People who build printers, guards and workbenches from 20 x 20 mm aluminium profile often need one more fixing point after the frame is closed. By then the ends of the slots are covered. They need a small threaded slot nut that goes in through the mouth of the slot at any point, stays where it is put while a bracket is lined up, also in an upright slot, and takes an M6 screw. It is fitted by hand, without special tools, and must not cut fingers or scratch the profile. It is used in dry rooms.

The slot is given. Its mouth is 6.2 mm wide between lips 1.5 mm thick. Under the lips the cavity is 11 mm wide and narrows at 45 degrees to a floor about 6.9 mm wide. The lips are 6063-T6 aluminium with a yield of at least 170 MPa.

The maker machines small metal fixings from bar. Its machines take bars up to 500 mm long, and nobody can be spared to load nuts one at a time.

| Target or limit | Value |
|---|---|
| Yearly volume | 2,000,000 |
| Thread | M6 x 1, ISO 965 class 6H, right through |
| Depth from underside of lips to slot floor | 4.0 to 4.3 mm, by profile maker |
| Length along the slot | 15 mm at most |
| Screw centre from a closed slot end | 5 mm or less |
| Tightening torque | at least 3 N m |
| Hold in an upright slot, no screw | at least 5 times its own weight |
| Push to slide it along by hand | 5 N at most |
| Factory cost | €0.12 at most |

**Design reasoning**

**What the slot and the screw demand**

1. **Clamp load.** With the usual torque factor of 0.2, 3 N m on an M6 screw gives 3 / (0.2 × 0.006) = 2,500 N. I design for 3,000 N, which is about 3.5 N m. All of it passes from the thread through the nut into the two aluminium lips.

2. **Two opposite size demands.** The nut must be wider than 6.2 mm to hold under the lips, yet pass a 6.2 mm mouth. Once inside, it has as little as 4.0 mm of depth to turn in.

**Getting in through the mouth**

3. **Roll it in about its length.** A nut that drops in flat and turns a quarter can be about 6.0 mm wide at most. An M6 thread is 6.0 mm across, so no wall would remain beside it. A nut that enters on edge is limited by its thickness instead. I make it 8.0 mm wide and 4.2 mm high, which leaves up to 1.0 mm of steel beside the thread.

4. **A round back.** The back has a 3 mm radius at the crown, running into flatter 6 mm flanks that pass the sides of the slot. A V-shaped back would roll more easily. But a straight side from the crown to an edge 3.8 mm out leaves only about 0.7 mm of height beside the thread, against 1.85 mm with the round back.

5. **Height is an upper limit.** I estimate only 0.02 to 0.03 mm of play at the tightest point of the roll in a 4.0 mm deep slot. So 4.2 mm is the most allowed, and tolerance goes downward.

**Shoulders and neck**

6. **Shoulders.** They are flat to 7.6 mm across, with 0.2 mm rounded edges. Under a 6.2 mm mouth that leaves 0.7 mm each side. Over the 13.2 mm between the rounded ends the area is 2 × 0.7 × 13.2 = 18.5 mm², so 3,000 N gives a mean of 162 MPa. That is under the lips' yield of 170 MPa, but the off-centre thread puts the peak well over it.

7. **Neck.** A neck 5.8 mm wide and 0.7 mm high enters the mouth and stops the nut turning with the screw. It ends 0.8 mm below the profile's face, so the bracket clamps on the profile and not on the nut.

**Staying put without a screw**

8. **A sprung ball in the back.** A leaf spring would be simpler, but 0.2 mm of leaf flattened on the back makes the nut 4.4 mm thick, more than will roll in. A ball can sink flush.

9. **Reach.** The free ball stands out 0.9 mm, so its tip is 3.5 + 0.9 = 4.4 mm from the shoulders. That still touches the floor of a 4.3 mm slot.

10. **Ball and pocket.** The ball is 3 mm, a stock size, in a 3.1 mm pocket 3.7 mm deep. This leaves 0.5 mm of steel above. A 3.5 mm ball, when flush, would leave about 1.06 mm, even for a spring widened to 3.4 mm, and the spring is solid at 1.13 mm.

11. **Spring.** It is 0.25 mm stainless 304 wire, 2.9 mm outside, with 3.5 coils of which 1.5 are active. Its 2.4 mm bore cups the ball. The rate is 70,000 × 0.25⁴ / (8 × 2.65³ × 1.5) = 1.2 N/mm. From 2.7 mm free it is 2.2 mm long at rest (0.6 N) and 1.3 mm with the ball flush (1.7 N). In the slot it gives 0.7 N at 4.3 mm depth and 1.1 N at 4.0 mm. The ball settles about 0.08 mm into the round wire of the end coil, which takes about 0.1 N off each of these forces.

**Thread and ball side by side**

12. **The thread sits off centre.** The screw passes right through, so the ball needs its own place along the bar. The thread centre is 4.3 mm from one end and the pocket centre 3.3 mm from the other, with 1.35 mm of steel between thread and pocket. The length is 13.5 mm. A centred thread would need 2 × 9.2 = 18.4 mm, over the limit, and could not get close to a closed slot end.

13. **Countersink.** A 6.5 mm, 90 degree countersink leads in a screw that is started blind through the bracket. It is wider than the neck and nicks both flanks.

14. **Thread length.** The sloping back leaves about 3.0 mm of thread on average. Shear is 3,000 / (π × 5.5 × 3.0) = 58 MPa.

**Steel, set by load and price**

15. **C45, cold drawn to at least 600 MPa yield, nickel plated.** I estimate about 370 MPa round the thread at 3,000 N, with local peaks near 600, still to be tested. Soft low-carbon steel would yield. Stainless would resist damp, but dry rooms don't need it and the cost aim speaks against it. The steel stays unhardened so that its rim can be formed over the ball.

**Making**

- **Body section:** cold drawn. At 14.5 mm a nut, the year's output uses 29 km of bar, which carries the cost of a die and saves milling the profile. This asks for one solid section all along, with rounded corners.
- **Body holes:** bars of 34 nuts (493 mm) are fed past the drills and tap, so no nut is loaded singly. The thread is drilled 5.0 mm and tapped from the neck side. The pocket is drilled from the crown to a depth stop with a flat-ended drill, since a pointed one would break through the 0.5 mm of steel.
- **Body finish:** parted off last, tumbled to round the edges, then barrel plated. Plating closes the thread by four times the coat, so the tap is class 6G and the finished thread is gauged as 6H.
- **Spring:** coiled automatically with closed, unground ends, then stress relieved. It has 0.1 mm of play each side in the pocket.
- **Bought:** the 3 mm ball, stainless 420.

**Assembly**

1. Feed the plated body into a nest, back upward, and blow out the pocket.
2. Drop in the spring, then the ball.
3. Bring down a hollow punch. Its seat holds the ball 0.9 mm proud while its edge bites two crescents into the crown. The metal moves inward as two lips 2.2 mm wide, 2.75 mm apart at the crown, which keep the 3 mm ball in.
4. Press the ball once to see that it returns.
5. Gauge samples for thread and for fit in a length of profile, then count and bag.

**Check against the brief**

| Target | Verdict |
|---|---|
| 2,000,000 a year | Drawn bar, fed machining and automatic assembly chosen for it; line rate to be tested |
| M6 6H, right through | Through thread met; class to be tested by gauge after plating |
| Slot depth 4.0 to 4.3 mm | To be tested: roll-in play is tightest at 4.0, ball reach is only 0.1 mm spare at 4.3 |
| Length 15 mm | Met, 13.5 mm |
| Screw 5 mm from slot end | Met, 4.3 mm |
| 3 N m | Not shown: at 2,500 N the lips see 135 MPa on average, but about 285 MPa at the thread end against a yield of 170 MPa |
| Hold 5 times its weight | To be tested. At 4.3 mm depth, 0.6 N with friction of 0.2 at the shoulders alone gives 0.12 N, about 7 times the weight of 1.7 g |
| Slide under 5 N | Met: even with a friction coefficient of 1 at ball and shoulders, 2 × 1.1 = 2.2 N |
| Fitted by hand, no cuts or scratches | To be tested: edges are rounded, but the punch marks come after tumbling |
| €0.12 | Not costed; drawn bar and plated carbon steel serve it |

**Trade-offs and open points**

- The thread is 2.45 mm off the middle, so lip pressure near that end is about twice the mean and the aluminium yields there. This stays open: the thread must move nearer the middle or the shoulders grow, or the buyer must say whether such bedding-in is allowed. The screw would then need retightening once after the frame settles.
- If the nut is pushed to one side of the mouth, one shoulder keeps only 0.5 mm of flat under its lip. That lip then sees over 180 MPa on average at 2,500 N, so the same change must cover it.
- The nut does not take the full torque of a high-strength M6 screw. The neck's roots may yield a little beside the hole at first tightening. How far, and the highest torque to state on the bag, must be worked out before release.
- In slots 4.2 mm deep or more, a push of less than 2 N on the screw can sink the neck out of the mouth and let the nut turn. At 4.0 mm only its rounded top 0.2 mm stays engaged. A higher nut would not roll in, so a stiffer spring is needed, within the 5 N slide limit. Until it is worked out, the screw must be started lightly.
- Slots with a much narrower floor than the one given take the nut only from an open end.
- The screw must stop short of the slot's floor, 5.5 to 5.8 mm below the profile's face.
- With 1.5 active coils, spring force varies with small coiling errors, so it is checked on samples at working length.
- Nickel may craze at the staked lips, which is acceptable in dry rooms only.

design.py (build123d, millimetres) builds the pieces and their assembly, and ends with product, the parts list, where each made piece names the folder of its shop programs. Its other words: bodies: what moves as one, the first standing still; joints: a tree, each at 0 in the pose drawn; stops: copies that meet at the end of a range; springs: their two ends; order: each copy with the way it comes from, and how far; show: about six seconds of the product at work; stands: false if it is held, hung or bolted down; mounted: what a wall, door or bench holds; set: formed after fitting; part_of: the larger machine; yearly: how many are made in a year; spec: the ratings, loads, sizes and flows of such a product.

FILE: design.py
"""Roll-in spring-ball T-nut, M6, for the 6 mm slot of 20 x 20 aluminium profile."""
from math import acos, atan2, degrees, hypot, radians, sin, sqrt, tan

from build123d import *


# Drawn section. Neck and shoulders mate with slot B6: mouth 6.2, lips 1.5, floor 5.5 under the face.
# The half-round back rolls in through the mouth where the slot's floor is 4.7 wide or more between its
# 45 degree flanks (the profile's diagonal webs up to 3 thick); a tighter slot takes it from its end only.
SLOT_ROOM = 4.0  # from the slot's lips to its floor, up to 4.3 by the profile's maker
LENGTH = 13.5
WIDTH = 8.0
HEIGHT = 4.2  # upper limit: the most that rolls in between lips and floor
CROWN_R = 3.0
FLANK_R = 6.0  # flatter than the crown, to pass the slot's flanks
NECK_W = 5.8
NECK_H = 0.7
SHOULDER_R = 0.2  # leaves 0.7 of flat under each lip
NECK_R = 0.2
ROOT_R = 0.1
END_R = 0.15  # tumbled edges
SHOULDER_Z = HEIGHT - NECK_H

# Thread M6 x 1 - 6H to ISO 965, drawn plain at its major diameter
THREAD_D = 6.0
PITCH = 1.0
THREAD_FROM_END = 4.3
SINK_D = 6.5
SINK_ANGLE = 90
THREAD_X = LENGTH / 2 - THREAD_FROM_END

# Ball and its pocket in the back
BALL_D = 3.0
STROKE = 0.9  # the free ball stands out so far, set by its seat in the staking punch
POCKET_D = 3.1
POCKET_DEPTH = 3.7
POCKET_FROM_END = 3.3
LIP_ANGLE = 20  # lean of the two staked lips
LIP_W = 2.2
STAKE_D = 3.8  # edge of the hollow punch, which bites two crescents into the crown
STAKE_ANGLE = 40
STAKE_DEPTH = 0.35
POCKET_X = POCKET_FROM_END - LENGTH / 2
SEATED = SHOULDER_Z + STROKE - SLOT_ROOM  # how far the slot keeps the ball pressed in
BALL_Z = BALL_D / 2 - STROKE
LIP_APEX = BALL_Z - BALL_D / 2 / sin(radians(LIP_ANGLE))  # the lips lie on a cone that touches the ball
LIP_H = LIP_APEX + POCKET_D / 2 / tan(radians(LIP_ANGLE))

# Spring: one end on the pocket's floor, the other cups the ball
WIRE_D = 0.25
SPRING_D = 2.9
ACTIVE_COILS = 1.5
FREE_LENGTH = 2.7
SPRING_BORE = SPRING_D - 2 * WIRE_D
SPRING_Z = BALL_Z + sqrt(BALL_D**2 - SPRING_BORE**2) / 2
FITTED_LENGTH = POCKET_DEPTH - SPRING_Z

BODY_STEEL = "steel C45"  # cold drawn to a yield of 600 MPa at least; unhardened, so that it can be staked
SPRING_STEEL = "stainless steel 304"  # spring-hard wire


def flank_centre():
    """The centre of the flank's arc, which is tangent to the crown and to the shoulder's rounded edge."""
    across, up = WIDTH / 2 - SHOULDER_R, SHOULDER_Z - SHOULDER_R - CROWN_R
    span, to_crown, to_edge = hypot(across, up), FLANK_R - CROWN_R, FLANK_R - SHOULDER_R
    angle = atan2(up, across) + acos((span**2 + to_crown**2 - to_edge**2) / (2 * span * to_crown))
    return Vector(0, CROWN_R) + Vector(to_crown, 0).rotate(Axis.Z, degrees(angle))


def bar_section():
    """The round back, its crown on the origin, with the shoulders and the neck on top."""
    with BuildSketch() as section:
        with Locations((0, SHOULDER_Z)):
            Rectangle(2 * WIDTH, WIDTH, align=(Align.CENTER, Align.MAX))
        centre = flank_centre()
        for side in (-1, 1):
            with Locations((side * centre.X, centre.Y)):
                Circle(FLANK_R, mode=Mode.INTERSECT)
        fillet(section.vertices().sort_by(Axis.Y)[0], CROWN_R)
        with Locations((0, SHOULDER_Z)):
            Rectangle(NECK_W, NECK_H, align=(Align.CENTER, Align.MIN))
        _, *roots, _ = section.vertices().group_by(Axis.Y)[-2].sort_by(Axis.X)
        fillet(roots, ROOT_R)
        left, *_, right = section.vertices().sort_by(Axis.X)
        fillet([left, right], SHOULDER_R)
        fillet(section.vertices().group_by(Axis.Y)[-1], NECK_R)
    return section.sketch


def make_body(staked=True):
    """The nut. Until it is staked, the pocket is open to its full width."""
    with BuildPart() as body:
        with BuildSketch(Plane.YZ):
            add(bar_section())
        extrude(amount=LENGTH / 2, both=True)
        fillet(body.faces().filter_by(Axis.X).edges(), END_R)

        with Locations((THREAD_X, 0, HEIGHT)):
            CounterSinkHole(THREAD_D / 2, SINK_D / 2, counter_sink_angle=SINK_ANGLE)

        # Ball pocket; the metal from the punch's two crescents becomes the lips that keep the ball
        wall = POCKET_D / 2
        wall_from = LIP_H if staked else LIP_APEX
        with BuildSketch(Plane.XZ.shift_origin((POCKET_X, 0, 0))):
            Polygon((0, LIP_APEX), (wall, wall_from), (wall, POCKET_DEPTH), (0, POCKET_DEPTH), align=None)
            if staked:
                with Locations((STAKE_D / 2, STAKE_DEPTH)):
                    Triangle(A=STAKE_ANGLE, b=2 * STAKE_DEPTH, c=2 * STAKE_DEPTH, align=(Align.CENTER, Align.MAX))
        revolve(axis=Axis((POCKET_X, 0, 0), (0, 0, 1)), mode=Mode.SUBTRACT)

        # At the sides the back falls away from the punch, and the wall stays as drilled
        with BuildSketch(Pos(POCKET_X, 0)):
            Circle(wall)
            Rectangle(2 * POCKET_D, LIP_W, mode=Mode.SUBTRACT)
        extrude(amount=LIP_H, mode=Mode.SUBTRACT)
    return body.part


def make_spring():
    with BuildPart() as spring:
        with BuildSketch():
            Circle(SPRING_D / 2)
            Circle(SPRING_BORE / 2, mode=Mode.SUBTRACT)
        extrude(amount=FITTED_LENGTH)
    return spring.part


def make_ball():
    with BuildPart() as ball:
        Sphere(BALL_D / 2)
    return ball.part


def in_pocket(z):
    """The place on the pocket's axis at z above the back; the free ball's tip lies at z = 0."""
    return (POCKET_X, 0, STROKE + z)


if __name__ == "__main__":
    assembly = Compound(children=[
        Location((0, 0, STROKE)) * make_body(),  # Body-1
        Location(in_pocket(SPRING_Z)) * make_spring(),  # Spring-1
        Location(in_pocket(BALL_Z)) * make_ball(),  # Ball-1
    ])

product = {
    "name": "Roll-in spring T-nut M6",
    "yearly": 2_000_000,
    "pieces": {
        "Body": {"folder": "body", "material": BODY_STEEL, "finish": "nickel", "set": True,
                 "threads": [{"male": False, "d": THREAD_D, "pitch": PITCH,
                              "from": [THREAD_X, 0, HEIGHT], "to": [THREAD_X, 0, 0]}]},
        "Spring": {"folder": "spring", "material": SPRING_STEEL, "finish": "stainless steel"},
        "Ball": {"bought": f"BALL {BALL_D}", "material": "stainless steel 420", "finish": "stainless steel"},
    },
    # The staked lips only keep the ball captive, so ball and body have no join.
    "bodies": {"nut": ["Body-1", "Spring-1"], "ball": ["Ball-1"]},
    # The ball also spins freely, and its travel ends where the slot's floor meets the back
    "joints": [{"name": "plunge", "type": "slide", "on": "nut", "moves": "ball",
                "at": in_pocket(BALL_Z), "axis": [0, 0, 1], "range": [0, STROKE]}],
    "stops": [{"joint": "plunge", "at": 0, "between": ["Ball-1", "Body-1"]}],
    "springs": [{"copy": "Spring-1", "from": ["nut", in_pocket(POCKET_DEPTH)], "to": ["ball", in_pocket(SPRING_Z)]}],
    "order": [
        {"put": ["Body-1"]},
        {"put": ["Spring-1"], "from": [0, 0, -1], "travel": 6},
        {"put": ["Ball-1"], "from": [0, 0, -1], "travel": 6},
    ],
    "show": [
        {"move": {"plunge": STROKE}, "seconds": 1.5},  # rolled into the slot: the ball gives way
        {"move": {"plunge": SEATED}, "seconds": 1.5},  # the ball, on the slot's floor, lifts the nut to the lips
        {"move": {"plunge": STROKE}, "seconds": 1.5},  # rolled out again
        {"move": {"plunge": 0}, "seconds": 1.5},  # free: the staked lips stop the ball
    ],
    "stands": False,
    "mounted": ["Body-1"],  # held at its shoulders only, by the slot's lips
    "part_of": "frame of 20 x 20 aluminium profile",
    "spec": {
        "size": [LENGTH, WIDTH, HEIGHT + STROKE],
        "grams": 1.7,
        "mates": [["Body-1", "slot nut B6"], ["Body-1", "M6"]],
        "work": [{"drive": "plunge", "by": "finger", "out": "plunge", "travel": STROKE}],
        # Clamp force of an M6 screw at about 3.5 N m
        "loads": [{"on": "Body-1", "newtons": 3000, "way": [0, 0, 1], "at": [THREAD_X, 0, STROKE + SHOULDER_Z]}],
    },
}
